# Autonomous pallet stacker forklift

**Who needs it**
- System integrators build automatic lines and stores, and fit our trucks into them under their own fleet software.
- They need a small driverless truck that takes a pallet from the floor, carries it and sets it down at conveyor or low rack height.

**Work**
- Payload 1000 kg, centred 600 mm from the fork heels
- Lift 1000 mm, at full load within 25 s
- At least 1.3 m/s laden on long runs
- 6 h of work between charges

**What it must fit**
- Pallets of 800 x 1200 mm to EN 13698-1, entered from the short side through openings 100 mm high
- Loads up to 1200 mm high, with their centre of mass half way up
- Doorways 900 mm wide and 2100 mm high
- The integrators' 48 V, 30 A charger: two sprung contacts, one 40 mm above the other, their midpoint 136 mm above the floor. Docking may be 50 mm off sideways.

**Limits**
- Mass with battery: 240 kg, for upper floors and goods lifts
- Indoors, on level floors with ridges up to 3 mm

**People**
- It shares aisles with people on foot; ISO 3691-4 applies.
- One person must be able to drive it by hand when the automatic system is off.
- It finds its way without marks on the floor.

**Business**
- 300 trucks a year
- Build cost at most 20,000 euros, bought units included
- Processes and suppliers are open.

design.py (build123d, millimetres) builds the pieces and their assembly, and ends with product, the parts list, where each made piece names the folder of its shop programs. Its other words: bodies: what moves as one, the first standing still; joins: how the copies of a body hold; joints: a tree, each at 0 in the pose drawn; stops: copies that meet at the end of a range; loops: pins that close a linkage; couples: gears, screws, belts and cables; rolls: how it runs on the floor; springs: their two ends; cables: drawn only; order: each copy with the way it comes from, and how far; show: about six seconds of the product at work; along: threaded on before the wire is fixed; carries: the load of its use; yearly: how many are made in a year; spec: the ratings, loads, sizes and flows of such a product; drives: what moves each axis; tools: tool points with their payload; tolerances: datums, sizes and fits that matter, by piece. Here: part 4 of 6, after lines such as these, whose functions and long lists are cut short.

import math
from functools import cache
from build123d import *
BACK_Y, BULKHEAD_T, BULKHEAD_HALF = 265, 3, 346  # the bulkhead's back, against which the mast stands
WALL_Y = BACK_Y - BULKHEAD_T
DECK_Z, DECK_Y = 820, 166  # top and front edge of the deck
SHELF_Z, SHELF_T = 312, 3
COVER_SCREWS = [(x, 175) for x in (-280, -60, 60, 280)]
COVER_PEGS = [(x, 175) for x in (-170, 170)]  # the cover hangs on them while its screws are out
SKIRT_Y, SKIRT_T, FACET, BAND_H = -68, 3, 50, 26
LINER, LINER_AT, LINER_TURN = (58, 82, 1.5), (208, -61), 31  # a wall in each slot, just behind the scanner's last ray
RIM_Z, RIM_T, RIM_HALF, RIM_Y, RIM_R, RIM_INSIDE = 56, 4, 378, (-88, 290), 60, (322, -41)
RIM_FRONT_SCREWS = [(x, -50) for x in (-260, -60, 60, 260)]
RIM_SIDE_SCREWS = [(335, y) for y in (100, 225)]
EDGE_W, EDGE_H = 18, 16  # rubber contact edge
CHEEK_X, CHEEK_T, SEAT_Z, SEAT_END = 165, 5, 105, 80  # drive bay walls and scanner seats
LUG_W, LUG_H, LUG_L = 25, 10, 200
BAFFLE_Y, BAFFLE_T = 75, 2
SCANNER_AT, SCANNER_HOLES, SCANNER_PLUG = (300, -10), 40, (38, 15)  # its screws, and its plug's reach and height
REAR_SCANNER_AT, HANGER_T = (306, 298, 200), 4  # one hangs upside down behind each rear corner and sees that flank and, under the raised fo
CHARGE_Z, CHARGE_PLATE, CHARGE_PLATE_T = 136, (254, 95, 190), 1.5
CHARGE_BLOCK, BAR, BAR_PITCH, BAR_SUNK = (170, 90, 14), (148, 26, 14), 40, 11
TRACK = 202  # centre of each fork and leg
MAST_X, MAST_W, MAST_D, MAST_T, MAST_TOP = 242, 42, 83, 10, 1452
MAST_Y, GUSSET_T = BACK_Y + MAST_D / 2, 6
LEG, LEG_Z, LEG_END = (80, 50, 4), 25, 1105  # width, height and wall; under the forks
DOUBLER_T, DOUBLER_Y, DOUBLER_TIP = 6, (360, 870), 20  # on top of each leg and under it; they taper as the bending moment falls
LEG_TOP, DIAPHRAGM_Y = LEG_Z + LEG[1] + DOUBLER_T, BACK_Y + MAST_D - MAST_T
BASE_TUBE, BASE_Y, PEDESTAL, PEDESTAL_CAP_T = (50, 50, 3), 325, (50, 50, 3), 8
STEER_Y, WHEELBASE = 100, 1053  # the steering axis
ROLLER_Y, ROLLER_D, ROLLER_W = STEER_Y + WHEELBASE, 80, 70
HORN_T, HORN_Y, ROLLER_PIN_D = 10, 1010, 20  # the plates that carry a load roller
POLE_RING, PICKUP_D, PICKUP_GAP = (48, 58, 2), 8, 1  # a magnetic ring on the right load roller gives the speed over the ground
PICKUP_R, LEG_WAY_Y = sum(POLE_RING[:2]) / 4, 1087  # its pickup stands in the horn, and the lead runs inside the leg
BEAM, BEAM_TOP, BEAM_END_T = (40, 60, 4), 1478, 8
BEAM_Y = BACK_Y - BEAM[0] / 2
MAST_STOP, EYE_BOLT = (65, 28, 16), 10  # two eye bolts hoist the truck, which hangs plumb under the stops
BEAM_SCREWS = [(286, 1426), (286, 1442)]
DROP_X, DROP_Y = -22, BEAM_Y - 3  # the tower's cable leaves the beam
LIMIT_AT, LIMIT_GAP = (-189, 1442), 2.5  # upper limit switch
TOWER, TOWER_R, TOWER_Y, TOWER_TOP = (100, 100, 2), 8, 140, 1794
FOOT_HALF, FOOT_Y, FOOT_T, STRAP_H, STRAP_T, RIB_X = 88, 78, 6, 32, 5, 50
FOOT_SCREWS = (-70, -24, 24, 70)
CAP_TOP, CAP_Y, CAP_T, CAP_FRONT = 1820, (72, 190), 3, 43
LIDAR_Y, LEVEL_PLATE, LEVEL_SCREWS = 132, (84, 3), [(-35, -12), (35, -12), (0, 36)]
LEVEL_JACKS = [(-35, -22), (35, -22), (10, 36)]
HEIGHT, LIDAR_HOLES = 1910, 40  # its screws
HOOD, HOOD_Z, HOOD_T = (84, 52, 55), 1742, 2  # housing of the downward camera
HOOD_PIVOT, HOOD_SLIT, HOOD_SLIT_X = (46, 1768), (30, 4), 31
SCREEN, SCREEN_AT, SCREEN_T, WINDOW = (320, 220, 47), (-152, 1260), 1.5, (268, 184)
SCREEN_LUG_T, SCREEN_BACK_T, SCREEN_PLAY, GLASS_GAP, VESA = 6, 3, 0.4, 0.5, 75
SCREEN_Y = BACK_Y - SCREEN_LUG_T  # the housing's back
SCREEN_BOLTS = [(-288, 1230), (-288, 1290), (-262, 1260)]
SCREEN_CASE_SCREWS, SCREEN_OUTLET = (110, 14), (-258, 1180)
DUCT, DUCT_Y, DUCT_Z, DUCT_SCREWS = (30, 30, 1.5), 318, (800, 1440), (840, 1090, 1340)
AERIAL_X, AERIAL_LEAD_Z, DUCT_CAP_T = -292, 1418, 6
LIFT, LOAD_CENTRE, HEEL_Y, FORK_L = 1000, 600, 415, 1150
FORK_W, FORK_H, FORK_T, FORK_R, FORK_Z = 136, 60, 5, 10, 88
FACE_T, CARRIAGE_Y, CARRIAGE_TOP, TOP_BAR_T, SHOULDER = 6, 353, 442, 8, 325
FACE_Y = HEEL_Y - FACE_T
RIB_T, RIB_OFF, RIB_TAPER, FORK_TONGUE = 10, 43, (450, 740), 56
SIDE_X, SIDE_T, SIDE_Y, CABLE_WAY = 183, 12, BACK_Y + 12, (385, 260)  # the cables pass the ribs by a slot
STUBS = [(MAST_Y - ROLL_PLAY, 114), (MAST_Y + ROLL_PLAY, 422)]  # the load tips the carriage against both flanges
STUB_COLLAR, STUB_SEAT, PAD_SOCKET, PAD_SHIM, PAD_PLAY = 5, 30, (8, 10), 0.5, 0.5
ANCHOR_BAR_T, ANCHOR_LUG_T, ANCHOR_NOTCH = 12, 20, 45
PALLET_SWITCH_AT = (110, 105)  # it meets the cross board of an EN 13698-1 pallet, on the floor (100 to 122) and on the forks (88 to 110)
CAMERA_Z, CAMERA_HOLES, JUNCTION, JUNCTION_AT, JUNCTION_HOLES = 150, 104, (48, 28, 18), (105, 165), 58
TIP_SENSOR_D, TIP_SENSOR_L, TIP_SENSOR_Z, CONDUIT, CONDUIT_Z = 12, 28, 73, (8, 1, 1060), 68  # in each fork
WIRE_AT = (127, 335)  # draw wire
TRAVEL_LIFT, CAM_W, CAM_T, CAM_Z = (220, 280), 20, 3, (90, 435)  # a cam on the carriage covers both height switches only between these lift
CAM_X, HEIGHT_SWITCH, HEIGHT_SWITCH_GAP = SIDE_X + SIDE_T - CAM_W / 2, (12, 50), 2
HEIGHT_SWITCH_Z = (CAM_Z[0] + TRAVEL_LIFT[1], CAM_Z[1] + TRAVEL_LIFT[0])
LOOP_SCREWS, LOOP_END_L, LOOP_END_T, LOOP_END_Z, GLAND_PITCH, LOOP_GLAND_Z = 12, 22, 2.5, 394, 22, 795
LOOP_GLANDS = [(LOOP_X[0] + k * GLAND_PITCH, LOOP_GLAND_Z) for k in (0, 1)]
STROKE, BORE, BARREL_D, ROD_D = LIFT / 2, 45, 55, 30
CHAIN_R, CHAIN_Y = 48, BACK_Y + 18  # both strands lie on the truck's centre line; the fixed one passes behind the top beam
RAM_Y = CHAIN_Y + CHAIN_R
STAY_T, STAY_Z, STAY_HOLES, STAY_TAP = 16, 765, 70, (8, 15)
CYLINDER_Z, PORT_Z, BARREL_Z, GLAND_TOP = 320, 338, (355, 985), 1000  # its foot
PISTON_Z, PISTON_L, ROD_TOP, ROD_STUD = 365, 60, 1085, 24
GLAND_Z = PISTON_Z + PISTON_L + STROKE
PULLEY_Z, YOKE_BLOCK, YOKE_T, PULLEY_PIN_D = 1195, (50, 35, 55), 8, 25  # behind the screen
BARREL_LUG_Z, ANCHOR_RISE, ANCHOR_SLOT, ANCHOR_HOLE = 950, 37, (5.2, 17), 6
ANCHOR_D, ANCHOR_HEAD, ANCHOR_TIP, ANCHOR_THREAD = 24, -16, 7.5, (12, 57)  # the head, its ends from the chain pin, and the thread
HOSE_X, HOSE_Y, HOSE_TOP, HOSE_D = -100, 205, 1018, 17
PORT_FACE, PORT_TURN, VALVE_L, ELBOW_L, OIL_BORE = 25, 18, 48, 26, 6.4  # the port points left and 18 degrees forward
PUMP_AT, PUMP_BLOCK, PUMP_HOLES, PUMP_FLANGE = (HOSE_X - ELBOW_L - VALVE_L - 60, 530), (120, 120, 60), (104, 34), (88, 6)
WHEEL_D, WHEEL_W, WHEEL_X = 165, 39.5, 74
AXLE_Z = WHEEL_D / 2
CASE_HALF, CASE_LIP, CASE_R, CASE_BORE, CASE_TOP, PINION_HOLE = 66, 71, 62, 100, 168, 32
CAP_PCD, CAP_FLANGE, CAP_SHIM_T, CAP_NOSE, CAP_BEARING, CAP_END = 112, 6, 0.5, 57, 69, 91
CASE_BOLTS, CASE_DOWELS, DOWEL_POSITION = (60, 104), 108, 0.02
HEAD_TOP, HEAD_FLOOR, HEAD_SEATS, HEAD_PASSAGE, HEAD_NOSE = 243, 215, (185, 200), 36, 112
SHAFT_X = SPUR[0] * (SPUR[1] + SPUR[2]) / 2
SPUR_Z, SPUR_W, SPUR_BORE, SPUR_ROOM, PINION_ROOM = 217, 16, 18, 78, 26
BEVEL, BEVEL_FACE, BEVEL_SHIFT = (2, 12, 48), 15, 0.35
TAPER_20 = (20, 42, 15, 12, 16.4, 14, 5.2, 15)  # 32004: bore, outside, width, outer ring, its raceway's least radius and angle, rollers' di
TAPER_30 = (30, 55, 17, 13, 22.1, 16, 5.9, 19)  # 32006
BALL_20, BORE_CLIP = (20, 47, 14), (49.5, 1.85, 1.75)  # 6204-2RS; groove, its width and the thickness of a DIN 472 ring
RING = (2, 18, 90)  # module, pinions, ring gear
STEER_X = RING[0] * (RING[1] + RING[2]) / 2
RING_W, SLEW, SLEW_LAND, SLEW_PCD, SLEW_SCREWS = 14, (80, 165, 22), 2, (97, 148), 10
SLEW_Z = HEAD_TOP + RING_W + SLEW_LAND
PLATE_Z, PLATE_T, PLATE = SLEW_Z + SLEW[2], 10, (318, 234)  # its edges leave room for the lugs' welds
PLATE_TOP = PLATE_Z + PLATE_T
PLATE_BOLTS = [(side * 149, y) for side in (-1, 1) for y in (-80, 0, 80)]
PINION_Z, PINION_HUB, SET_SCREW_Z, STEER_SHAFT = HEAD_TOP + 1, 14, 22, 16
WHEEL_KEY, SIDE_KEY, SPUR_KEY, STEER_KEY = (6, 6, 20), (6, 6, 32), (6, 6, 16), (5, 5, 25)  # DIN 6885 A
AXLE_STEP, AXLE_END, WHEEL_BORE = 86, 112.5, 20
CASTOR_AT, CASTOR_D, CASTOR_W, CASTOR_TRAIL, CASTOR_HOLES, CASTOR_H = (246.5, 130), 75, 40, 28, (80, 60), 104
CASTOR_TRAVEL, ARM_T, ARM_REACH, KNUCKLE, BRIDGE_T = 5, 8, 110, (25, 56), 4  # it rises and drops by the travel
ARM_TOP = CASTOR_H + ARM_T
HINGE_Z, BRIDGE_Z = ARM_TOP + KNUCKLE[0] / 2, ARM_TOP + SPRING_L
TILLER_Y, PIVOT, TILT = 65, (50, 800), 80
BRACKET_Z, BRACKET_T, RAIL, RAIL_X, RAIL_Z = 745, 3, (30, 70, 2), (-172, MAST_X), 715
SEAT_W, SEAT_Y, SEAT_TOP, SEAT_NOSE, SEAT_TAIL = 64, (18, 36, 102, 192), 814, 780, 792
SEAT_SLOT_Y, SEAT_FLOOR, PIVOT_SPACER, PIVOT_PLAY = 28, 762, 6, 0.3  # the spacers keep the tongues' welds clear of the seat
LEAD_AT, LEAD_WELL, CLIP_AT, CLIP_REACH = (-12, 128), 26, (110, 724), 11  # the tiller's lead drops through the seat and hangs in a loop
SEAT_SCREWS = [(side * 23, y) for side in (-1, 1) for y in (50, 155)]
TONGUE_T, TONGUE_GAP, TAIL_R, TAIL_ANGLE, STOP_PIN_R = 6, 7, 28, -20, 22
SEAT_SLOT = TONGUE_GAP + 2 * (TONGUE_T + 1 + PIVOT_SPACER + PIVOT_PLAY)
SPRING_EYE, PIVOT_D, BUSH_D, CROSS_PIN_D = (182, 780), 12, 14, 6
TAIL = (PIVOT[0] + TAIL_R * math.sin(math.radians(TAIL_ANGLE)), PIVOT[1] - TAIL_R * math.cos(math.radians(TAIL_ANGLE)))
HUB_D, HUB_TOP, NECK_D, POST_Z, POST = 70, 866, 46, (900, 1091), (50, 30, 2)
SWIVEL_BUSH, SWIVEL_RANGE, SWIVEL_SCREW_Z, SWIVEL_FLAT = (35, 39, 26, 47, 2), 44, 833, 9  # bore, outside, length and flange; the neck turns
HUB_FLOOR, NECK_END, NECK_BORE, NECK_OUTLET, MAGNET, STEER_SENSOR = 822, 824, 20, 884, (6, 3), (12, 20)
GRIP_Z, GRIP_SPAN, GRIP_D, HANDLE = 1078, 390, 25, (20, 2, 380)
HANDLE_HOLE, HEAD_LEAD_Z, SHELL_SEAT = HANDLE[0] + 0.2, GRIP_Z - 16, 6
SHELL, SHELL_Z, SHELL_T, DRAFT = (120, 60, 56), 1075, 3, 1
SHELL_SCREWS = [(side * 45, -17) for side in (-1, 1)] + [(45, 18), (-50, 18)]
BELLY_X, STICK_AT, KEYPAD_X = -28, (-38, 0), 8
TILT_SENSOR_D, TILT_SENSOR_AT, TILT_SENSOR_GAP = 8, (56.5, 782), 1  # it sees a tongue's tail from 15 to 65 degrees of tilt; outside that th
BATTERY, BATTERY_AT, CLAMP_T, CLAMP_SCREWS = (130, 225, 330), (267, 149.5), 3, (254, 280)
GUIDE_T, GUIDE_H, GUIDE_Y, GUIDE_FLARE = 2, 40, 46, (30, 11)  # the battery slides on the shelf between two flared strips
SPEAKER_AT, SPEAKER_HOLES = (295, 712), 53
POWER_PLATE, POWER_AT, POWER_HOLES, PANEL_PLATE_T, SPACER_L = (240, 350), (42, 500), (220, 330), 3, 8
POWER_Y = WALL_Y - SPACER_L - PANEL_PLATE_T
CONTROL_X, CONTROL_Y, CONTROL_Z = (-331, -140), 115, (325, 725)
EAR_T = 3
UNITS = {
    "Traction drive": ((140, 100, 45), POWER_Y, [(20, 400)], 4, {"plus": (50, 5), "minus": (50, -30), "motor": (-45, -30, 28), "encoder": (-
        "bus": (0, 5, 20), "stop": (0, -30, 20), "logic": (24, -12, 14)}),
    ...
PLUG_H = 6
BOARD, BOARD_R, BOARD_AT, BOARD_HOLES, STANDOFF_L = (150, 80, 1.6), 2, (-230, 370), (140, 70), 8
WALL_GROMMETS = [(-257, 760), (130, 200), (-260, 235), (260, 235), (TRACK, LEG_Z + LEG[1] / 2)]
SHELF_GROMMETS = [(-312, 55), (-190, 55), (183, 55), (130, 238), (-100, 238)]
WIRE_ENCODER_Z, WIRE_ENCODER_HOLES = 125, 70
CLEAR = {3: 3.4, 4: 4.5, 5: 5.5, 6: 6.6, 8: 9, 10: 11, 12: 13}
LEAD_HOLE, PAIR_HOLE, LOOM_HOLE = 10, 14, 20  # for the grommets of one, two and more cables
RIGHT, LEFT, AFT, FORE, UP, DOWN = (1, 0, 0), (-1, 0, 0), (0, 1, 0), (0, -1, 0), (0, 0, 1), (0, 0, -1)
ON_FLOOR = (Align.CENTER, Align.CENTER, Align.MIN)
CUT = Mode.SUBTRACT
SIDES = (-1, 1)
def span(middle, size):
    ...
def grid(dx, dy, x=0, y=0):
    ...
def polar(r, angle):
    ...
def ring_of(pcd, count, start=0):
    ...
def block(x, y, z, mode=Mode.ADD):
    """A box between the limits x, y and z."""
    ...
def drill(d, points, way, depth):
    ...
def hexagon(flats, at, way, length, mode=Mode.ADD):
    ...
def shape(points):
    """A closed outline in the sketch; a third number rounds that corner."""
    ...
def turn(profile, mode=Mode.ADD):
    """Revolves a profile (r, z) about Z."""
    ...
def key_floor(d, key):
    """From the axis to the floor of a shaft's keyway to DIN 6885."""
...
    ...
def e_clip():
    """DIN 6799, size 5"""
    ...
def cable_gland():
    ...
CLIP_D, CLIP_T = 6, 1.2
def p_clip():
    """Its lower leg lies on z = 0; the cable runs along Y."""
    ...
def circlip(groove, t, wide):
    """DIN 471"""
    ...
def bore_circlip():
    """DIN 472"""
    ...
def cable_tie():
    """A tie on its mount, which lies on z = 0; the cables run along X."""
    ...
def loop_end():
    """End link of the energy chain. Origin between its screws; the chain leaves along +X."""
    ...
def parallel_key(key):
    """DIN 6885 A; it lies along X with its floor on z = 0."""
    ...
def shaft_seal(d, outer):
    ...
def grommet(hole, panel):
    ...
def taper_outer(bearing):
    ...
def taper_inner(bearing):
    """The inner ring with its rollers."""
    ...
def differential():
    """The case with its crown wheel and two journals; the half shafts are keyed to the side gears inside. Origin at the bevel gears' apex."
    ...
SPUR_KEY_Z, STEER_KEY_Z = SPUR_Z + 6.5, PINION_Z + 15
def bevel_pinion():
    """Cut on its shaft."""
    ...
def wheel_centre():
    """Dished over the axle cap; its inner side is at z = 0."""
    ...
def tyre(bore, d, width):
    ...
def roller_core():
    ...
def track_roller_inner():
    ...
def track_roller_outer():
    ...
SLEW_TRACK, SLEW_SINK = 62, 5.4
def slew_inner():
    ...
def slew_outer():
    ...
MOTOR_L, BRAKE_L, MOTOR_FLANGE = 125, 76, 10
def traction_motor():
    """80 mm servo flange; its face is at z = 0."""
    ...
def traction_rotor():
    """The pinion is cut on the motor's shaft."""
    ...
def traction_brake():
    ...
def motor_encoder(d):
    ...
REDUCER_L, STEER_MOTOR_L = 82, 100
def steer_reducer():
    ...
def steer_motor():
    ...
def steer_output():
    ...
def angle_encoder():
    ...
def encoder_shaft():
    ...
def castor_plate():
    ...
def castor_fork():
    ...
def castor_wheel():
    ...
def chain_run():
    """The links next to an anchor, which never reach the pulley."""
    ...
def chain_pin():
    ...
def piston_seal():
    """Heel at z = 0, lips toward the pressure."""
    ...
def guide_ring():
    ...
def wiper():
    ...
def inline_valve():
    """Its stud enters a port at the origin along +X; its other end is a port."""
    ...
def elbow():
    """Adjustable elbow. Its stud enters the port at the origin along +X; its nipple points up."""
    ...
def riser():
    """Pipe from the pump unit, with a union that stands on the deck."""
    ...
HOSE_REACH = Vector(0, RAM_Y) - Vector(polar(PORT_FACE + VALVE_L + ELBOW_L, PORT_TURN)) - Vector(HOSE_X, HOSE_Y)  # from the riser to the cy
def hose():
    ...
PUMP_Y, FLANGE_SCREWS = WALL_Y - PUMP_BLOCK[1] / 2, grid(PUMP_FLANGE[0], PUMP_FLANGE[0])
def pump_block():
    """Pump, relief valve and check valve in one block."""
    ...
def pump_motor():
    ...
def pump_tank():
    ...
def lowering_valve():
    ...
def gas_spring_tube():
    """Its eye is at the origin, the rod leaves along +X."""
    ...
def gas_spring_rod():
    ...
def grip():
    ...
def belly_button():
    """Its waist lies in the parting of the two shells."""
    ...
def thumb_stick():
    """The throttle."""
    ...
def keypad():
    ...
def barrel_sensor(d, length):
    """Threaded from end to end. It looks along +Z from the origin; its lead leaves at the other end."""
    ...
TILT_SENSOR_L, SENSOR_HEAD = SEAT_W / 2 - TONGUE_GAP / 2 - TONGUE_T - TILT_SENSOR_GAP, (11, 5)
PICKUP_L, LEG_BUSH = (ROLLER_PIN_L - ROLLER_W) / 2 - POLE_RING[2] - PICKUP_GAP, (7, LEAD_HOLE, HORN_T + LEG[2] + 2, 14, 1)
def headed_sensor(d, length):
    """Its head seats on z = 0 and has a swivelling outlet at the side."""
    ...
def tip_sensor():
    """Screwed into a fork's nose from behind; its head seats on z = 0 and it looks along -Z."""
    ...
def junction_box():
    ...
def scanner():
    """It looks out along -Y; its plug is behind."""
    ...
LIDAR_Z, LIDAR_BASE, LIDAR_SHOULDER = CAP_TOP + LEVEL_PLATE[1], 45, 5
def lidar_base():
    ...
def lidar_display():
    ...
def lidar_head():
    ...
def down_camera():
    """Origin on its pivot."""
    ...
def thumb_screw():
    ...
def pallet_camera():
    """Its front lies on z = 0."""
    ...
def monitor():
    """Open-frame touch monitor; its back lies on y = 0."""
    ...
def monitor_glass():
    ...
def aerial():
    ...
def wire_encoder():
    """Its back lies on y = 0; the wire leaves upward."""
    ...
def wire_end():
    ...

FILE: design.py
def contact_edge():
    """Rubber profile with a switching strip inside; its lip lies under the rim. It runs unbroken across the front and along both sides."""
    with BuildLine() as line:
        FilletPolyline((0, RIM_Y[0]), (RIM_HALF, RIM_Y[0]), (RIM_HALF, RIM_Y[1]), radius=RIM_R)
    path = line.wire()
    with BuildPart() as edge:
        with BuildSketch(Plane(path @ 0, x_dir=(path % 0).cross(Vector(UP)), z_dir=-(path % 0))):
            add(shape([(0, 0), (0, -RIM_T), (-8, -RIM_T), (-8, -EDGE_H), (EDGE_W, -EDGE_H, 5), (EDGE_W, 0, 5)]))
        sweep(path=path)
        mirror(about=Plane.YZ)
    return edge.part


def battery():
    w, d, h = BATTERY
    with BuildPart() as pack:
        Box(w, d, h, align=ON_FLOOR)
        chamfer(pack.edges().filter_by(Axis.Y) + pack.edges().group_by(Axis.Z)[-1].filter_by(Axis.X), 3)
        block((-62, -32), (-80, 20), (h, h + 14))  # terminals and data socket
        block((40, 52), (-60, 60), (h, h + 30))  # handle
        block((40, 52), (-48, 48), (h, h + 20), CUT)
    return pack.part


def speaker():
    with BuildPart() as unit:
        with BuildSketch():
            RectangleRounded(66, 66, 6)
            with Locations(*grid(SPEAKER_HOLES, SPEAKER_HOLES)):
                Circle(CLEAR[3] / 2, mode=CUT)
        extrude(amount=2)
        turn([(0, 2), (30, 2), (24, 19), (22.5, 19), (22.5, 33), (0, 33)])
        turn([(0, 0), (28, 0), (10, 13), (0, 10)], CUT)
    return unit.part


def cased_unit(name):
    """An electrical unit with two ears, keyed plugs and power studs. Its back lies on z = 0."""
    (w, h, d), plate, places, fins, terminals = UNITS[name]
    with BuildPart() as case:
        Box(w, h, d, align=ON_FLOOR)
        fillet(case.edges().filter_by(Axis.Z), 3)
        for s in SIDES:
            block((0, s * (w / 2 + 11)), span(s * (h / 2 - 8), 12), (0, EAR_T))
            drill(CLEAR[4], [(s * (w / 2 + 6), s * (h / 2 - 8), 0)], UP, EAR_T)
        for k in range(fins):
            block(span(0, w - 16), span(h / 2 - 8 - 6 * k, 3), (d - 5, d), CUT)
        for x, y, *plug in terminals.values():
            if plug:
                block(span(x, plug[0]), span(y, 12), (d, d + PLUG_H))
            else:
                hexagon(10, (x, y, d), UP, PLUG_H)
    return case.part


# ---------------------------------------------------------------- assembly

def at(point, way, x=None):
    """Sets a piece at the point with its z along way."""
    return Location(Plane(point, x_dir=x, z_dir=way))


def facing(x, y, z):
    """Sets a piece on an upright plate, looking forward."""
    return at((x, y, z), FORE, RIGHT)


def on_axle(x, way):
    return at((x, STEER_Y, AXLE_Z), (way, 0, 0), UP)


def on_roller(side, along):
    """A place on a load roller's pin, measured from its head."""
    return at((side * (TRACK + ROLLER_PIN_L / 2 - along), ROLLER_Y, ROLLER_D / 2), (-side, 0, 0), UP)


def on_stubs(along):
    return [at((s * (SIDE_X + SIDE_T + along), y, z), (s, 0, 0), UP) for s in SIDES for y, z in STUBS]


def on_drive(z, x=0, y=0):
    return Pos(x, STEER_Y + y, z)


def on_ram(z, x=0, y=0):
    return Pos(x, RAM_Y + y, z)


def on_chain(y, z):
    """Sets a piece with its x along the truck, in the chain's plane."""
    return Pos(0, y, z) * Rot(0, 0, 90)


def on_hinge(side, along):
    """A place on a castor's hinge, measured outward from its middle."""
    return side * (CASTOR_AT[0] + along), CASTOR_AT[1] + ARM_REACH, HINGE_Z


def unit_places(name):
    size, y, places, *_ = UNITS[name]
    return [facing(x, y, z) for x, z in places]


def key_place(d, key, z):
    return at((key_floor(d, key), 0, z), RIGHT, UP)


MESH, BEVEL_MESH = Rot(0, 0, 180 / RING[1]), Rot(0, 0, 180 / BEVEL[1])  # half a tooth
ROLLER_START = (ROLLER_PIN_L - ROLLER_W) / 2
ROLLER_BEARINGS = [(s, along) for s in SIDES for along in (ROLLER_START, ROLLER_START + ROLLER_W - 14)]
CASTORS = [(s * CASTOR_AT[0], CASTOR_AT[1]) for s in SIDES]
ANCHORS = [(CHAIN_Y, BARREL_LUG_Z), (ANCHOR_Y, CARRIAGE_TOP + TOP_BAR_T)]
PORT_WAY, HOSE_WAY = Rot(0, 0, PORT_TURN), Rot(0, 0, -math.degrees(math.atan2(HOSE_REACH.X, HOSE_REACH.Y)))
LOOP_ENDS = [at((STAY_END, MAST_Y, STAY_Z), RIGHT, DOWN), at((SIDE_X, MAST_Y, LOOP_END_Z), LEFT, DOWN)]
AXLE_SEAT = [(s * CAP_BEARING, -s) for s in SIDES]
PINION_SEAT = [at((SHAFT_X, STEER_Y, z), way) for z, way in zip(HEAD_SEATS, (DOWN, UP))]
SPRING_WAY = (Vector(0, *TAIL) - Vector(0, *SPRING_EYE)).normalized()
SPRING_STROKE, EYE_SPACER, CROSS_PIN_L, STOP_WASHER = 40, (SEAT_SLOT - 6) / 2 - 0.3, 60, (8.4, 24, 2)
BLOCK_Y, BOARD_Y, HEAD_BACK = SKIRT_Y - CHARGE_PLATE_T, CONTROL_Y - STANDOFF_L, TILLER_Y + SHELL[1] / 2
MONITOR_Y, MOUNT_Y = SCREEN_Y - SCREEN_BACK_T, SKIRT_Y + SKIRT_T
LIMIT_Y, LIMIT_L, PALLET_SWITCH_Y, PALLET_SWITCH_L, VALVE_Y = SIDE_Y - LIMIT_GAP, 28, HEEL_Y - 0.5, 30, 165
BAR_FLOOR, CASE_SCREW_X = CHARGE_BLOCK[2] - BAR_SUNK, span(SCREEN_AT[0], 2 * SCREEN_CASE_SCREWS[0])
LIP_INSIDE = SCREEN[1] / 2 - SCREEN_T - SCREEN_PLAY - SCREEN_BACK_T
PUMP_SIDE, DECK_UNDER = PUMP_AT[0] + PUMP_BLOCK[0] / 2, DECK_Z - BULKHEAD_T
SCANNERS = [Pos(s * SCANNER_AT[0], SCANNER_AT[1], SEAT_Z + CHEEK_T) * Rot(0, 0, s * 45) for s in SIDES]
REAR_SCANNERS = [at((s * REAR_SCANNER_AT[0], *REAR_SCANNER_AT[1:]), DOWN, (0, -s, 0)) for s in SIDES]
HANGERS = [at((s * REAR_SCANNER_AT[0], REAR_SCANNER_AT[1], REAR_SCANNER_AT[2] + HANGER_T / 2), (0, 0, s), (s, 0, 0)) for s in SIDES]
HEIGHT_SWITCH_Y, PICKUP_AT = SIDE_Y - CAM_T - HEIGHT_SWITCH_GAP, (TRACK + ROLLER_PIN_L / 2, ROLLER_Y - PICKUP_R, ROLLER_D / 2)
SKIRT_TIES, CARRIAGE_TIES = [(128, 190, UP), (70, 236, RIGHT), (-70, 236, RIGHT)], [(-100, 175), (45, 175)]
RIM_SCREWS = RIM_FRONT_SCREWS + [(s * x, y) for s in SIDES for x, y in RIM_SIDE_SCREWS]

if __name__ == "__main__":
    assembly = Compound(children=[
        Pos(0, BACK_Y, 0) * make_bulkhead(),  # Bulkhead-1
        Pos(0, 0, SHELF_Z) * make_shelf(),  # Shelf-1
        Pos(-CHEEK_X, 0, 0) * make_left_cheek(),  # Left cheek-1
        Pos(CHEEK_X, 0, 0) * make_right_cheek(),  # Right cheek-1
        *[at((s * (CHEEK_X - LUG_W / 2), STEER_Y, PLATE_TOP), UP, (s, 0, 0)) * make_drive_lug() for s in SIDES],  # Drive lug
        *[at((s * (CHEEK_X + CHEEK_T), BAFFLE_Y, SEAT_Z + CHEEK_T), UP, (s, 0, 0)) * make_baffle() for s in SIDES],  # Baffle
        *[Pos(x, y, BRIDGE_Z) * make_castor_bridge() for x, y in CASTORS],  # Castor bridge
        *[at((s * LINER_AT[0], LINER_AT[1], SEAT_Z + CHEEK_T), UP, (*polar(1, 90 - s * (90 - LINER_TURN)), 0)) * make_slot_liner() for s in SIDES],  # Slot liner
        *[place * make_scanner_hanger() for place in HANGERS],  # Scanner hanger
        *[Pos(BATTERY_AT[0] + s * (BATTERY[0] / 2 + 0.5), 0, SHELF_Z + GUIDE_H / 2) * Rot(0, 90 - s * 90, 0) * make_battery_guide() for s in SIDES],  # Battery guide
        at((RAIL_X[0], WALL_Y - RAIL[0] / 2, RAIL_Z), RIGHT, AFT) * make_cross_rail(),  # Cross rail-1
        Pos(0, 0, BRACKET_Z) * make_tiller_bracket(),  # Tiller bracket-1
        Pos(-MAST_X, MAST_Y, 0) * make_left_upright(),  # Left upright-1
        Pos(MAST_X, MAST_Y, 0) * Rot(0, 0, 180) * make_right_upright(),  # Right upright-1
        *[at((s * TRACK, BACK_Y, LEG_Z + LEG[1] / 2), AFT, RIGHT) * make_leg() for s in SIDES],  # Leg
        *[Pos(s * TRACK, 0, z - DOUBLER_T) * make_leg_doubler() for s in SIDES for z in (LEG_Z, LEG_TOP)],  # Leg doubler
        *[at((s * TRACK, DIAPHRAGM_Y, LEG_Z + LEG[1] / 2), AFT, LEFT) * make_leg_diaphragm() for s in SIDES],  # Leg diaphragm
        at((-BASE_TUBE_L / 2, BASE_Y, LEG_Z + LEG[1] / 2), RIGHT, AFT) * make_base_tube(),  # Base tube-1
        Pos(0, BASE_Y, LEG_Z + BASE_TUBE[1]) * make_pedestal(),  # Pedestal-1
        on_ram(CYLINDER_Z) * make_pedestal_cap(),  # Pedestal cap-1
        *[Pos(x, 0, 0) * make_mast_gusset() for x in (-MAST_X - GUSSET_T, MAST_X)],  # Mast gusset
        *[Pos(s * TRACK + x, ROLLER_Y, ROLLER_D / 2) * make_roller_horn() for s in SIDES for x in (-LEG[0] / 2 - HORN_T, LEG[0] / 2)],  # Roller horn
        Pos(0, BACK_Y, 0) * make_screen_lug(),  # Screen lug-1
        *[facing(x, WALL_Y, z) * clinch_nut(5) for x, z in PANEL_NUTS],  # Wall clinch nut
        *[at((x, BACK_Y, z), AFT) * clinch_nut(5) for x, z in BACK_NUTS],  # Back clinch nut
        *[at((x, y, DECK_UNDER), DOWN) * clinch_nut(4) for x, y in COVER_SCREWS + COVER_PEGS],  # Deck clinch nut
        *[Pos(x, y, DECK_Z) * cap_screw(4, 8) for x, y in COVER_PEGS],  # Cover peg
        *[facing(x, WALL_Y, z) * cable_gland() for x, z in LOOP_GLANDS],  # Cable gland
        *[at((x, BACK_Y, z), AFT) * nut(12, 15, 2.8) for x, z in LOOP_GLANDS],  # Cable gland nut
        *[facing(x, WALL_Y, z) * grommet(LOOM_HOLE, BULKHEAD_T) for x, z in WALL_GROMMETS],  # Wall grommet
        *[Pos(x, y, SHELF_Z) * grommet(LOOM_HOLE, SHELF_T) for x, y in SHELF_GROMMETS],  # Shelf grommet
        Pos(*LEAD_AT, BRACKET_Z) * grommet(LOOM_HOLE, BRACKET_T),  # Bracket grommet-1
        at((CLIP_X, *CLIP_AT), LEFT, AFT) * p_clip(),  # Cable clip-1
        at((CLIP_X - 2 * CLIP_T, CLIP_AT[0] + CLIP_REACH, CLIP_AT[1]), LEFT) * button_screw(4, 8),  # Clip screw-1

        *[on_roller(s, ROLLER_START) * roller_core() for s in SIDES],  # Load roller core
        *[on_roller(s, ROLLER_START) * tyre(58, ROLLER_D, ROLLER_W) for s in SIDES],  # Load roller tyre
        *[on_roller(*p) * plain_ring(29.2, 47, 14) for p in ROLLER_BEARINGS],  # Roller bearing outer
        *[on_roller(*p) * plain_ring(20, 28.6, 14) for p in ROLLER_BEARINGS],  # Roller bearing inner
        *[on_roller(s, ROLLER_START + 14) * make_inner_spacer() for s in SIDES],  # Inner spacer
        *[on_roller(s, along) * make_outer_spacer() for s in SIDES for along in (HORN_T + 0.2, ROLLER_START + ROLLER_W)],  # Outer spacer
        *[on_roller(s, 0) * make_roller_pin() for s in SIDES],  # Roller pin
        *[on_roller(s, ROLLER_PIN_L + 0.25) * circlip(19, 1.2, 2.6) for s in SIDES],  # Roller circlip
        on_roller(1, ROLLER_START - POLE_RING[2]) * plain_ring(*POLE_RING),  # Pole ring-1
        at(PICKUP_AT, RIGHT, FORE) * headed_sensor(PICKUP_D, PICKUP_L),  # Roller pickup-1
        *[at((x, y, LEG_Z + LEG[1] / 2), way) * flanged_bush(*LEG_BUSH) for x, y, way in ((PICKUP_AT[0], LEG_WAY_Y, RIGHT), (TRACK, DIAPHRAGM_Y, FORE))],  # Leg bush
        *[Pos(x, y, CASTOR_H) * make_castor_arm() for x, y in CASTORS],  # Castor arm
        *[Pos(on_hinge(s, 0)) * make_castor_knuckle() for s in SIDES],  # Castor knuckle
        *[at(on_hinge(s, s * end * KNUCKLE[1] / 2), (end, 0, 0)) * flanged_bush() for s in SIDES for end in SIDES],  # Knuckle bush
        *[at(on_hinge(s, BRIDGE_W / 2), (-s, 0, 0)) * make_castor_pin() for s in SIDES],  # Castor pin
        *[at(on_hinge(s, -BRIDGE_W / 2 - 0.25), (-s, 0, 0), UP) * circlip(11.5, 1, 2.1) for s in SIDES],  # Castor circlip
        *[Pos(x, y, ARM_TOP) * make_spring_post() for x, y in CASTORS],  # Spring post
        *[Pos(x, y, ARM_TOP) * make_castor_spring() for x, y in CASTORS],  # Castor spring
        *[Pos(x, y, ARM_TOP + POST_TOP) * plain_ring(*STOP_WASHER) for x, y in CASTORS],  # Stop washer
        *[Pos(x, y, ARM_TOP + POST_TOP + STOP_WASHER[2]) * cap_screw(8, 20) for x, y in CASTORS],  # Stop screw
        *[Pos(x, y, CASTOR_H) * castor_plate() for x, y in CASTORS],  # Castor plate
        *[Pos(x, y, CASTOR_H) * castor_fork() for x, y in CASTORS],  # Castor fork
        *[at((x, y + CASTOR_TRAIL, CASTOR_D / 2), RIGHT) * castor_wheel() for x, y in CASTORS],  # Castor wheel
        *[at((x, y, CASTOR_H - 4), DOWN) * cap_screw(8, 12) for c in CASTORS for x, y in grid(*CASTOR_HOLES, *c)],  # Castor screw
        *[place * scanner() for place in SCANNERS + REAR_SCANNERS],  # Scanner
        *[at((s * x, y, SEAT_Z), DOWN) * cap_screw(5, 12) for s in SIDES for x, y in scanner_holes()],  # Scanner screw
        *[place * at((x, y, -HANGER_T), DOWN) * cap_screw(5, 12) for place in REAR_SCANNERS for x, y in SCANNER_SCREWS],  # Hanger screw

        on_drive(AXLE_Z) * make_gear_case(),  # Gear case-1
        on_axle(SHAFT_X, -1) * differential(),  # Differential-1
        *[on_axle(0, s) * make_half_shaft() for s in SIDES],  # Half shaft
        *[on_axle(0, s) * key_place(*AXLE_KEYS[0]) * parallel_key(WHEEL_KEY) for s in SIDES],  # Wheel key
        *[on_axle(0, s) * key_place(*AXLE_KEYS[1]) * parallel_key(SIDE_KEY) for s in SIDES],  # Side gear key
        *[on_axle(*p) * taper_inner(TAPER_30) for p in AXLE_SEAT],  # Axle bearing inner
        *[on_axle(*p) * taper_outer(TAPER_30) for p in AXLE_SEAT],  # Axle bearing outer
        *[at((s * CASE_HALF, STEER_Y, AXLE_Z), (s, 0, 0), AFT) * make_cap_shim() for s in SIDES],  # Cap shim
        *[at((s * CAP_FACE, STEER_Y, AXLE_Z), (s, 0, 0), AFT) * make_axle_cap() for s in SIDES],  # Axle cap
        *[on_axle(s * JOURNAL, s) * plain_ring(29.2, *BALL_20[1:]) for s in SIDES],  # Wheel bearing outer
        *[on_axle(s * JOURNAL, s) * plain_ring(BALL_20[0], 28.6, BALL_20[2]) for s in SIDES],  # Wheel bearing inner
        *[on_axle(s * AXLE_STEP, s) * bore_circlip() for s in SIDES],  # Wheel circlip
        *[at((s * (CAP_FACE + CAP_FLANGE), STEER_Y + y, AXLE_Z + z), (s, 0, 0)) * cap_screw(5, 16) for s in SIDES for y, z in CAP_SCREWS],  # Axle cap screw
        *[on_axle(s * WHEEL_X, s) * wheel_centre() for s in SIDES],  # Drive wheel centre
        *[on_axle(s * WHEEL_X, s) * tyre(140, WHEEL_D, WHEEL_W) for s in SIDES],  # Drive tyre
        *[on_axle(s * (WHEEL_X + WHEEL_W), s) * make_wheel_washer() for s in SIDES],  # Wheel washer
        *[on_axle(s * (WHEEL_X + WHEEL_W + 4), s) * cap_screw(8, 20) for s in SIDES],  # Wheel screw
        on_drive(0) * make_gear_head(),  # Gear head-1
        *[on_drive(CASE_TOP - 8, *p) * dowel(6, 16) for p in CASE_DOWEL_AT],  # Case dowel
        *[on_drive(HEAD_TOP - 8, *p) * dowel(6, 16) for p in CASE_DOWEL_AT],  # Head dowel
        on_drive(AXLE_Z, SHAFT_X) * BEVEL_MESH * bevel_pinion(),  # Bevel pinion-1
        *[place * taper_inner(TAPER_20) for place in PINION_SEAT],  # Pinion bearing inner
        *[place * taper_outer(TAPER_20) for place in PINION_SEAT],  # Pinion bearing outer
        on_drive(0, SHAFT_X) * BEVEL_MESH * key_place(SPUR_BORE, SPUR_KEY, SPUR_KEY_Z) * parallel_key(SPUR_KEY),  # Spur key-1
        on_drive(SPUR_Z, SHAFT_X) * BEVEL_MESH * make_spur_gear(),  # Spur gear-1
        on_drive(SPUR_Z + SPUR_W, SHAFT_X) * shaft_nut(),  # Pinion nut-1
        on_drive(HEAD_TOP) * make_ring_gear(),  # Ring gear-1
        at((0, STEER_Y, SLEW_Z + 4), DOWN) * shaft_seal(20, 35),  # Motor seal-1
        *[on_drive(SLEW_Z - RING_SINK, *p) * cap_screw(8, 100) for p in grid(*CASE_BOLTS)],  # Case bolt
        on_drive(SLEW_Z) * slew_inner(),  # Slewing ring inner-1
        on_drive(SLEW_Z) * slew_outer(),  # Slewing ring outer-1
        *[on_drive(SLEW_Z + SLEW[2] - SLEW_SINK, *p) * cap_screw(5, 25) for p in ring_of(SLEW_PCD[0], SLEW_SCREWS)],  # Inner ring screw
        on_drive(PLATE_Z) * make_drive_plate(),  # Drive plate-1
        *[on_drive(PLATE_TOP - 20, *p) * dowel(5, 20) for p in OUTER_RING_DOWELS],  # Ring dowel
        *[on_drive(PLATE_TOP, *p) * cap_screw(5, 20) for p in OUTER_RING_SCREWS],  # Outer ring screw
        *[on_drive(PLATE_Z, *p) * make_stop_post() for p in STOP_AT_PLATE],  # Stop post
        *[on_drive(PLATE_TOP, *p) * cap_screw(12, 25) for p in STOP_AT_PLATE],  # Stop post screw
        on_drive(PLATE_TOP) * traction_motor(),  # Traction motor-1
        on_drive(PLATE_TOP) * Rot(0, 0, 180) * traction_rotor(),  # Traction rotor-1

        on_drive(PLATE_TOP + MOTOR_L) * traction_brake(),  # Traction brake-1
        on_drive(PLATE_TOP + MOTOR_L + BRAKE_L) * motor_encoder(58),  # Traction encoder-1
        *[on_drive(PLATE_TOP + MOTOR_FLANGE, *p) * cap_screw(6, 16) for p in MOTOR_SCREWS],  # Motor screw
        on_drive(PLATE_TOP, STEER_X) * steer_reducer(),  # Steering reducer-1
        on_drive(PLATE_TOP, STEER_X) * MESH * steer_output(),  # Steering output-1
        on_drive(PLATE_TOP + REDUCER_L, STEER_X) * steer_motor(),  # Steering motor-1
        on_drive(PLATE_TOP + REDUCER_L + STEER_MOTOR_L, STEER_X) * motor_encoder(50),  # Steering motor encoder-1
        *[at((x, STEER_Y + y, PLATE_Z), DOWN) * cap_screw(5, 16) for x, y in REDUCER_SCREWS],  # Reducer screw
        on_drive(0, STEER_X) * MESH * key_place(STEER_SHAFT, STEER_KEY, STEER_KEY_Z) * parallel_key(STEER_KEY),  # Steering key-1
        on_drive(PINION_Z, STEER_X) * MESH * make_steer_pinion(),  # Steer pinion-1
        on_drive(PINION_Z, STEER_X) * MESH * at((0, 13.99, SET_SCREW_Z), AFT) * set_screw(5, 6),  # Steer set screw-1
        on_drive(PLATE_TOP, -STEER_X) * angle_encoder(),  # Angle encoder-1
        on_drive(PLATE_TOP, -STEER_X) * MESH * encoder_shaft(),  # Angle encoder shaft-1
        *[at((x, STEER_Y + y, PLATE_Z), DOWN) * cap_screw(3, 14) for x, y in ENCODER_SCREWS],  # Angle encoder screw
        on_drive(PINION_Z, -STEER_X) * MESH * make_encoder_pinion(),  # Encoder pinion-1
        on_drive(PINION_Z, -STEER_X) * MESH * at((0, 10.5, ENCODER_SET_Z), AFT) * set_screw(3, 8),  # Encoder set screw-1
        *[at((x, STEER_Y + y, PLATE_Z), DOWN) * cap_screw(8, 20) for x, y in PLATE_BOLTS],  # Drive plate bolt

        on_ram(CYLINDER_Z) * PORT_WAY * make_cylinder_base(),  # Cylinder base-1
        on_ram(BARREL_Z[0]) * make_barrel(),  # Barrel-1
        Pos(0, BACK_Y, STAY_Z) * make_barrel_stay(),  # Barrel stay-1
        on_ram(BARREL_LUG_Z) * Rot(0, 0, -90) * make_barrel_lug(),  # Barrel lug-1
        *[facing(x, WALL_Y, STAY_Z) * cap_screw(8, 16) for x in span(0, STAY_HOLES)],  # Stay screw
        on_ram(STAY_Z) * make_barrel_strap(),  # Barrel strap-1
        *[on_ram(STAY_Z) * at(p, AFT) * cap_screw(6, 35) for p in BAND_SCREWS],  # Strap screw
        on_ram(GLAND_Z) * make_gland(),  # Gland-1
        on_ram(GLAND_Z) * plain_ring(ROD_D, 34, 30),  # Gland bush-1
        on_ram(GLAND_TOP - 5) * wiper(),  # Wiper-1
        on_ram(PISTON_Z) * make_piston(),  # Piston-1
        at((0, RAM_Y, PISTON_Z + SEAL_GROOVE[1]), DOWN) * piston_seal(),  # Piston seal-1
        on_ram(PISTON_Z + GUIDE_GROOVE[0] + 0.15) * guide_ring(),  # Guide ring-1
        on_ram(PISTON_Z + PISTON_L) * make_rod(),  # Rod-1
        on_chain(RAM_Y, ROD_TOP) * make_yoke_block(),  # Yoke block-1
        *[on_chain(RAM_Y, PULLEY_Z) * Pos(0, y, 0) * make_yoke_cheek() for y in (-YOKE_BLOCK[1] / 2, YOKE_W / 2)],  # Yoke cheek
        at((PULLEY_W / 2, RAM_Y, PULLEY_Z), LEFT) * make_pulley(),  # Pulley-1
        at((15, RAM_Y, PULLEY_Z), LEFT) * plain_ring(PULLEY_PIN_D, 28, 30),  # Pulley bush-1
        at((YOKE_W / 2, RAM_Y, PULLEY_Z), LEFT) * make_pulley_pin(),  # Pulley pin-1
        at((-YOKE_W / 2 - 0.25, RAM_Y, PULLEY_Z), LEFT, AFT) * circlip(23.9, 1.2, 3),  # Pulley circlip-1
        *[on_chain(y, z + ANCHOR_RISE) * make_chain_anchor() for y, z in ANCHORS],  # Chain anchor
        *[on_chain(y, z + ANCHOR_RISE) * chain_run() for y, z in ANCHORS],  # Chain end
        *[at((ANCHOR_D / 2, y, z + ANCHOR_RISE), LEFT) * chain_pin() for y, z in ANCHORS],  # Chain pin
        *[at((-ANCHOR_D / 2 - 0.22, y, z + ANCHOR_RISE), LEFT, FORE) * e_clip() for y, z in ANCHORS],  # Chain pin clip
        *[Pos(0, y, z) * nut(12, 18, 6) for y, z in ANCHORS],  # Anchor top nut
        *[Pos(0, y, z - ANCHOR_LUG_T - 16.8) * nut(12, 18, 6) for y, z in ANCHORS],  # Anchor lock nut
        *[Pos(0, y, z - ANCHOR_LUG_T - 10.8) * nut(12, 18, 10.8) for y, z in ANCHORS],  # Anchor nut
        on_ram(PORT_Z) * PORT_WAY * Pos(-PORT_FACE, 0, 0) * inline_valve(),  # Burst valve-1
        Pos(PUMP_SIDE, HOSE_Y, PUMP_AT[1]) * Rot(0, 0, 180) * inline_valve(),  # Flow regulator-1
        on_ram(PORT_Z) * PORT_WAY * Pos(-PORT_FACE - VALVE_L, 0, 0) * elbow(),  # Elbow-1
        Pos(PUMP_SIDE + VALVE_L, HOSE_Y, PUMP_AT[1]) * Rot(0, 0, 180) * elbow(),  # Elbow-2
        Pos(HOSE_X, HOSE_Y, 0) * riser(),  # Riser-1
        Pos(HOSE_X, HOSE_Y, 0) * HOSE_WAY * hose(),  # Hose-1
        Pos(PUMP_AT[0], PUMP_Y, PUMP_AT[1]) * pump_block(),  # Pump block-1
        Pos(PUMP_AT[0], PUMP_Y, PUMP_AT[1] + PUMP_BLOCK[2] / 2) * pump_motor(),  # Pump motor-1
        at((PUMP_AT[0], PUMP_Y, PUMP_AT[1] - PUMP_BLOCK[2] / 2), DOWN, RIGHT) * pump_tank(),  # Oil tank-1
        *[at((PUMP_AT[0] + x, PUMP_Y + y, PUMP_AT[1] + s * (PUMP_BLOCK[2] / 2 + PUMP_FLANGE[1])), (0, 0, s)) * cap_screw(6, 16) for s in SIDES for x, y in FLANGE_SCREWS],  # Flange screw
        at((PUMP_SIDE, VALVE_Y, PUMP_AT[1]), RIGHT) * lowering_valve(),  # Lowering valve-1
        *[at((x, BACK_Y, z), AFT) * button_screw(8, 16) for x, z in grid(*PUMP_HOLES, *PUMP_AT)],  # Pump screw

        *[Pos(s * TRACK, 0, 0) * make_fork() for s in SIDES],  # Fork
        *[Pos(s * TRACK, FORK_TIP, 0) * make_fork_nose() for s in SIDES],  # Fork nose
        *[at((s * CONDUIT_X, HEEL_Y, CONDUIT_Z), AFT) * make_fork_conduit() for s in SIDES],  # Fork conduit
        *[facing(s * TRACK, FORK_TIP - FORK_T, TIP_SENSOR_Z) * tip_sensor() for s in SIDES],  # Tip sensor
        *[Pos(s * TRACK + x, 0, 0) * make_fork_rib() for s in SIDES for x in (-RIB_OFF - RIB_T, RIB_OFF)],  # Fork rib
        *[Pos(x, 0, 0) * make_carriage_side() for x in (-SIDE_X - SIDE_T, SIDE_X)],  # Carriage side
        Pos(CAM_X, SIDE_Y, 0) * make_height_cam(),  # Height cam-1
        Pos(0, HEEL_Y, 0) * make_face_plate(),  # Face plate-1
        Pos(0, 0, CARRIAGE_TOP) * make_top_bar(),  # Top bar-1
        Pos(0, 0, CARRIAGE_TOP) * make_anchor_bar(),  # Anchor bar-1
        *[place * make_stub() for place in on_stubs(0)],  # Stub
        *[place * track_roller_inner() for place in on_stubs(STUB_COLLAR)],  # Mast roller inner
        *[place * track_roller_outer() for place in on_stubs(STUB_COLLAR)],  # Mast roller outer
        *[place * circlip(23.9, 1.2, 3) for place in on_stubs(STUB_ROLLER + 0.15)],  # Stub circlip
        *[place * plain_ring(8, 14, PAD_SHIM) for place in on_stubs(STUB_END)],  # Pad shim
        *[place * make_thrust_pad() for place in on_stubs(STUB_END + PAD_SHIM)],  # Thrust pad
        at((0, FACE_Y, CAMERA_Z), AFT, RIGHT) * pallet_camera(),  # Pallet camera-1
        *[facing(x, FACE_Y - EAR_T, CAMERA_Z) * cap_screw(4, 8) for x in span(0, CAMERA_HOLES)],  # Camera screw
        *[at((s * PALLET_SWITCH_AT[0], PALLET_SWITCH_Y, PALLET_SWITCH_AT[1]), AFT) * barrel_sensor(18, PALLET_SWITCH_L) for s in SIDES],  # Pallet switch
        *[facing(s * PALLET_SWITCH_AT[0], FACE_Y, PALLET_SWITCH_AT[1]) * nut(18, 24, 4) for s in SIDES],  # Pallet switch nut
        facing(JUNCTION_AT[0], FACE_Y, JUNCTION_AT[1]) * junction_box(),  # Junction box-1
        *[facing(x, FACE_Y - EAR_T, JUNCTION_AT[1]) * cap_screw(4, 8) for x in span(JUNCTION_AT[0], JUNCTION_HOLES)],  # Junction screw
        *[facing(x, FACE_Y, z) * cable_tie() for x, z in CARRIAGE_TIES],  # Carriage tie
        at((SIDE_X, CABLE_WAY[0], LOOP_END_Z - 34), LEFT, UP) * cable_tie(),  # Side tie-1
        *[place * loop_end() for place in LOOP_ENDS],  # Energy chain end
        *[place * Pos(0, y, LOOP_END_T) * button_screw(4, 8) for place in LOOP_ENDS for y in span(0, LOOP_SCREWS)],  # Energy chain screw
        Pos(*WIRE_AT, CARRIAGE_TOP) * wire_end(),  # Wire end-1
        Pos(WIRE_AT[0], BACK_Y, WIRE_ENCODER_Z) * wire_encoder(),  # Height encoder-1
        *[at((x, BACK_Y + EAR_T, WIRE_ENCODER_Z), AFT) * cap_screw(3, 6) for x in span(WIRE_AT[0], WIRE_ENCODER_HOLES)],  # Height encoder screw
        *[at((CAM_X, HEIGHT_SWITCH_Y, z), AFT) * barrel_sensor(*HEIGHT_SWITCH) for z in HEIGHT_SWITCH_Z],  # Height switch
        *[at((CAM_X, y, z), way) * nut(12, 15, 2.5) for y, way in ((WALL_Y, FORE), (BACK_Y, AFT)) for z in HEIGHT_SWITCH_Z],  # Height switch nut

        Pos(0, BEAM_Y, BEAM_TOP) * make_beam(),  # Beam-1
        Pos(0, BEAM_Y, BEAM_TOP - BEAM[2]) * make_nut_bar(),  # Nut bar-1
        *[Pos(0, BEAM_Y, BEAM_TOP) * at(point, -Vector(way)) * grommet(d, BEAM[2]) for d, point, way in BEAM_CABLE_WAYS],  # Beam grommet
        Pos(-MAST_X, 0, 0) * make_left_beam_end(),  # Left beam end-1
        Pos(MAST_X, 0, 0) * make_right_beam_end(),  # Right beam end-1
        *[at((s * (MAST_X + BEAM_END_T), y, z), (s, 0, 0)) * sunk_screw(6, 16) for s in SIDES for y, z in BEAM_SCREWS],  # Beam screw
        at((LIMIT_AT[0], LIMIT_Y, LIMIT_AT[1]), AFT) * barrel_sensor(12, LIMIT_L),  # Limit switch-1
        at((LIMIT_AT[0], BACK_Y, LIMIT_AT[1]), AFT) * nut(12, 15, 2.5),  # Limit switch nut-1
        *[Pos(s * (MAST_X - MAST_STOP[0] / 2), BACK_Y, MAST_TOP) * make_mast_stop() for s in SIDES],  # Mast stop
        Pos(0, 0, BEAM_TOP) * make_tower_foot(),  # Tower foot-1
        Pos(0, STRAP_Y + STRAP_T, BEAM_TOP) * make_tower_strap(),  # Tower strap-1
        *[Pos(s * RIB_X, STRAP_Y, BEAM_TOP) * make_tower_rib() for s in SIDES],  # Tower rib
        Pos(0, STRAP_Y, BEAM_TOP) * make_trough(),  # Trough-1
        Pos(0, TOWER_Y, BEAM_TOP + FOOT_T) * make_tower(),  # Tower-1
        facing(0, TOWER_Y - TOWER[1] / 2, CAMERA_LEAD_Z) * grommet(LEAD_HOLE, TOWER[2]),  # Tower grommet-1
        Pos(0, 0, TOWER_TOP) * make_tower_crown(),  # Tower crown-1
        Pos(0, 0, CAP_TOP) * make_tower_cap(),  # Tower cap-1
        Pos(0, CAP_Y[0], HOOD_Z) * make_camera_hood(),  # Camera hood-1
        *[Pos(x, BEAM_Y, BEAM_TOP + FOOT_T) * button_screw(6, 16) for x in FOOT_SCREWS],  # Tower screw
        Pos(0, *HOOD_PIVOT) * down_camera(),  # Tower camera-1
        *[at((s * HOOD[0] / 2, *HOOD_PIVOT), (s, 0, 0)) * thumb_screw() for s in SIDES],  # Thumb screw
        Pos(0, LIDAR_Y, CAP_TOP) * make_level_plate(),  # Level plate-1
        *[Pos(x, LIDAR_Y + y, LIDAR_Z) * button_screw(3, 6) for x, y in LEVEL_SCREWS],  # Level screw
        *[Pos(x, LIDAR_Y + y, CAP_TOP + 4) * set_screw(3, 4) for x, y in LEVEL_JACKS],  # Level set screw
        Pos(0, LIDAR_Y, LIDAR_Z) * lidar_base(),  # Lidar base-1
        Pos(2, LIDAR_Y - 30.5, LIDAR_Z + 6) * lidar_display(),  # Lidar display-1
        Pos(0, LIDAR_Y, LIDAR_Z + LIDAR_BASE) * lidar_head(),  # Lidar head-1
        *[at((x, y, CAP_TOP), DOWN) * sunk_screw(3, 8) for x, y in grid(LIDAR_HOLES, LIDAR_HOLES, 0, LIDAR_Y)],  # Lidar screw
        Pos(SCREEN_AT[0], SCREEN_Y, SCREEN_AT[1]) * make_screen_back(),  # Screen back-1
        *[facing(x, MONITOR_Y, z) * clinch_nut(5) for x, z in SCREEN_BOLTS],  # Screen clinch nut
        *[at((x, SCREEN_Y - SCREEN_CASE_SCREWS[1], SCREEN_AT[1] + s * LIP_INSIDE), (0, 0, -s)) * clinch_nut(4) for s in SIDES for x in CASE_SCREW_X],  # Lip clinch nut
        Pos(SCREEN_AT[0], SCREEN_Y, SCREEN_AT[1]) * make_screen_case(),  # Screen case-1
        Pos(DROP_X, DROP_Y, SCREEN_AT[1] + SCREEN[1] / 2) * grommet(PAIR_HOLE, SCREEN_T),  # Inlet grommet-1
        facing(SCREEN_OUTLET[0], MONITOR_Y, SCREEN_OUTLET[1]) * grommet(LOOM_HOLE, SCREEN_BACK_T),  # Outlet grommet-1
        Pos(SCREEN_AT[0], MONITOR_Y, SCREEN_AT[1]) * monitor(),  # Monitor-1
        Pos(SCREEN_AT[0], SCREEN_Y - SCREEN[2] + SCREEN_T + GLASS_GAP, SCREEN_AT[1]) * monitor_glass(),  # Monitor glass-1
        *[at((x, SCREEN_Y, z), AFT) * button_screw(4, 8) for x, z in grid(VESA, VESA, *SCREEN_AT)],  # Monitor screw
        *[at((x, SCREEN_Y - SCREEN_CASE_SCREWS[1], SCREEN_AT[1] + s * SCREEN[1] / 2), (0, 0, s)) * button_screw(4, 8) for s in SIDES for x in CASE_SCREW_X],  # Screen case screw
        *[at((x, BACK_Y, z), AFT) * cap_screw(5, 12) for x, z in SCREEN_BOLTS],  # Screen bolt
        Pos(-MAST_X, DUCT_Y, 0) * make_duct(),  # Duct-1
        Pos(-MAST_X, DUCT_Y, DUCT_Z[1]) * make_duct_cap(),  # Duct cap-1
        at((-MAST_X - DUCT[0], DUCT_Y, AERIAL_LEAD_Z), LEFT) * grommet(LEAD_HOLE, DUCT[2]),  # Duct grommet-1
        Pos(AERIAL_X, DUCT_Y, DUCT_Z[1]) * aerial(),  # Aerial-1
        *[at((-MAST_X, DUCT_Y, z), LEFT) * plain_ring(4.3, 7, DUCT[0] - DUCT[2]) for z in DUCT_SCREWS],  # Duct spacer
        *[at((-MAST_X - DUCT[0], DUCT_Y, z), LEFT) * button_screw(4, 35) for z in DUCT_SCREWS],  # Duct screw

        Pos(0, 0, 0) * make_tiller_seat(),  # Tiller seat-1
        *[at((x, y, BRACKET_Z - BRACKET_T), DOWN) * cap_screw(6, 16) for x, y in SEAT_SCREWS],  # Seat screw
        *[Pos(x, *PIVOT) * make_tongue() for x in (-TONGUE_GAP / 2 - TONGUE_T, TONGUE_GAP / 2)],  # Tongue
        *[at((s * (TONGUE_GAP / 2 + TONGUE_T), *PIVOT), (s, 0, 0)) * flanged_bush() for s in SIDES],  # Pivot bush
        *[at((s * (TONGUE_GAP / 2 + TONGUE_T + 1 + PIVOT_PLAY / 2), *PIVOT), (s, 0, 0)) * plain_ring(12.2, 18, PIVOT_SPACER) for s in SIDES],  # Pivot spacer
        at((SEAT_W / 2, *PIVOT), LEFT) * make_pivot_pin(),  # Pivot pin-1
        at((-SEAT_W / 2 - 0.25, *PIVOT), LEFT, UP) * circlip(11.5, 1, 2.1),  # Pivot circlip-1
        at((-CROSS_PIN_L / 2, *STOP_PIN), RIGHT) * dowel(CROSS_PIN_D, CROSS_PIN_L),  # Tiller stop pin-1
        at((-CROSS_PIN_L / 2, *SPRING_EYE), RIGHT) * dowel(CROSS_PIN_D, CROSS_PIN_L),  # Eye pin-1
        at((-10, *TAIL), RIGHT) * dowel(CROSS_PIN_D, 20),  # Tail pin-1
        *[at((s * 3.15, *SPRING_EYE), (s, 0, 0)) * plain_ring(6.4, 12, EYE_SPACER) for s in SIDES],  # Eye spacer
        at((0, *SPRING_EYE), RIGHT, SPRING_WAY) * gas_spring_tube(),  # Gas spring tube-1
        at((0, *TAIL), RIGHT, SPRING_WAY) * gas_spring_rod(),  # Gas spring rod-1
        Pos(0, TILLER_Y, SEAT_TOP) * make_tiller_hub(),  # Tiller hub-1
        Pos(0, TILLER_Y, HUB_TOP) * flanged_bush(*SWIVEL_BUSH),  # Swivel bush-1
        Pos(0, TILLER_Y, HUB_FLOOR) * make_magnet_carrier(),  # Magnet carrier-1
        Pos(0, TILLER_Y, HUB_FLOOR - MAGNET[1]) * dowel(*MAGNET),  # Steering magnet-1
        at((0, TILLER_Y + HUB_D / 2, SWIVEL_SCREW_Z), AFT) * cap_screw(6, 20),  # Swivel screw-1
        Pos(0, TILLER_Y, NECK_END) * make_tiller_neck(),  # Tiller neck-1
        at((0, TILLER_Y, NECK_END), DOWN) * barrel_sensor(*STEER_SENSOR),  # Steering sensor-1
        at((0, TILLER_Y - STEER_SENSOR[0] / 2 - SENSOR_LOCK[1], NECK_END + SENSOR_LOCK_Z), FORE) * set_screw(*SENSOR_LOCK),  # Sensor set screw-1
        at((0, TILLER_Y + NECK_D / 2, NECK_OUTLET), AFT) * cable_gland(),  # Neck gland-1
        Pos(0, TILLER_Y, POST_Z[0]) * make_tiller_post(),  # Tiller post-1
        at((0, TILLER_Y + POST[1] / 2, HEAD_LEAD_Z), AFT) * grommet(LEAD_HOLE, POST[2]),  # Post grommet-1
        at((0, TILLER_Y, GRIP_Z), RIGHT) * make_handlebar(),  # Handlebar-1
        Pos(0, TILLER_Y, SHELL_Z) * make_front_shell(),  # Front shell-1
        Pos(0, TILLER_Y, SHELL_Z) * make_rear_shell(),  # Rear shell-1
        *[at((x, TILLER_Y + SHELL_SEAT, SHELL_Z + z), AFT) * tapping_screw(2.9, 16) for x, z in SHELL_SCREWS],  # Shell screw
        *[at((s * (SHELL[0] / 2 + 1), TILLER_Y, GRIP_Z), (s, 0, 0)) * grip() for s in SIDES],  # Grip
        Pos(BELLY_X, TILLER_Y, SHELL_Z + SHELL[2] / 2) * belly_button(),  # Belly button-1
        at((STICK_AT[0], HEAD_BACK, SHELL_Z + STICK_AT[1]), AFT, RIGHT) * thumb_stick(),  # Thumb stick-1
        facing(STICK_AT[0], HEAD_BACK - SHELL_T, SHELL_Z + STICK_AT[1]) * nut(12, 15, 2.5),  # Stick nut-1
        at((KEYPAD_X, HEAD_BACK, SHELL_Z), AFT, RIGHT) * keypad(),  # Keypad-1
        at((-SEAT_W / 2, *TILT_SENSOR_AT), LEFT, UP) * headed_sensor(TILT_SENSOR_D, TILT_SENSOR_L),  # Tiller switch-1

        Pos(0, POWER_Y, 0) * make_power_plate(),  # Power plate-1
        *[at((x, POWER_Y + PANEL_PLATE_T, z), AFT) * clinch_nut(4) for x, z in POWER_SCREWS],  # Power clinch nut
        *[facing(x, WALL_Y, z) * plain_ring(5.3, 10, SPACER_L) for x, z in grid(*POWER_HOLES, *POWER_AT)],  # Plate spacer
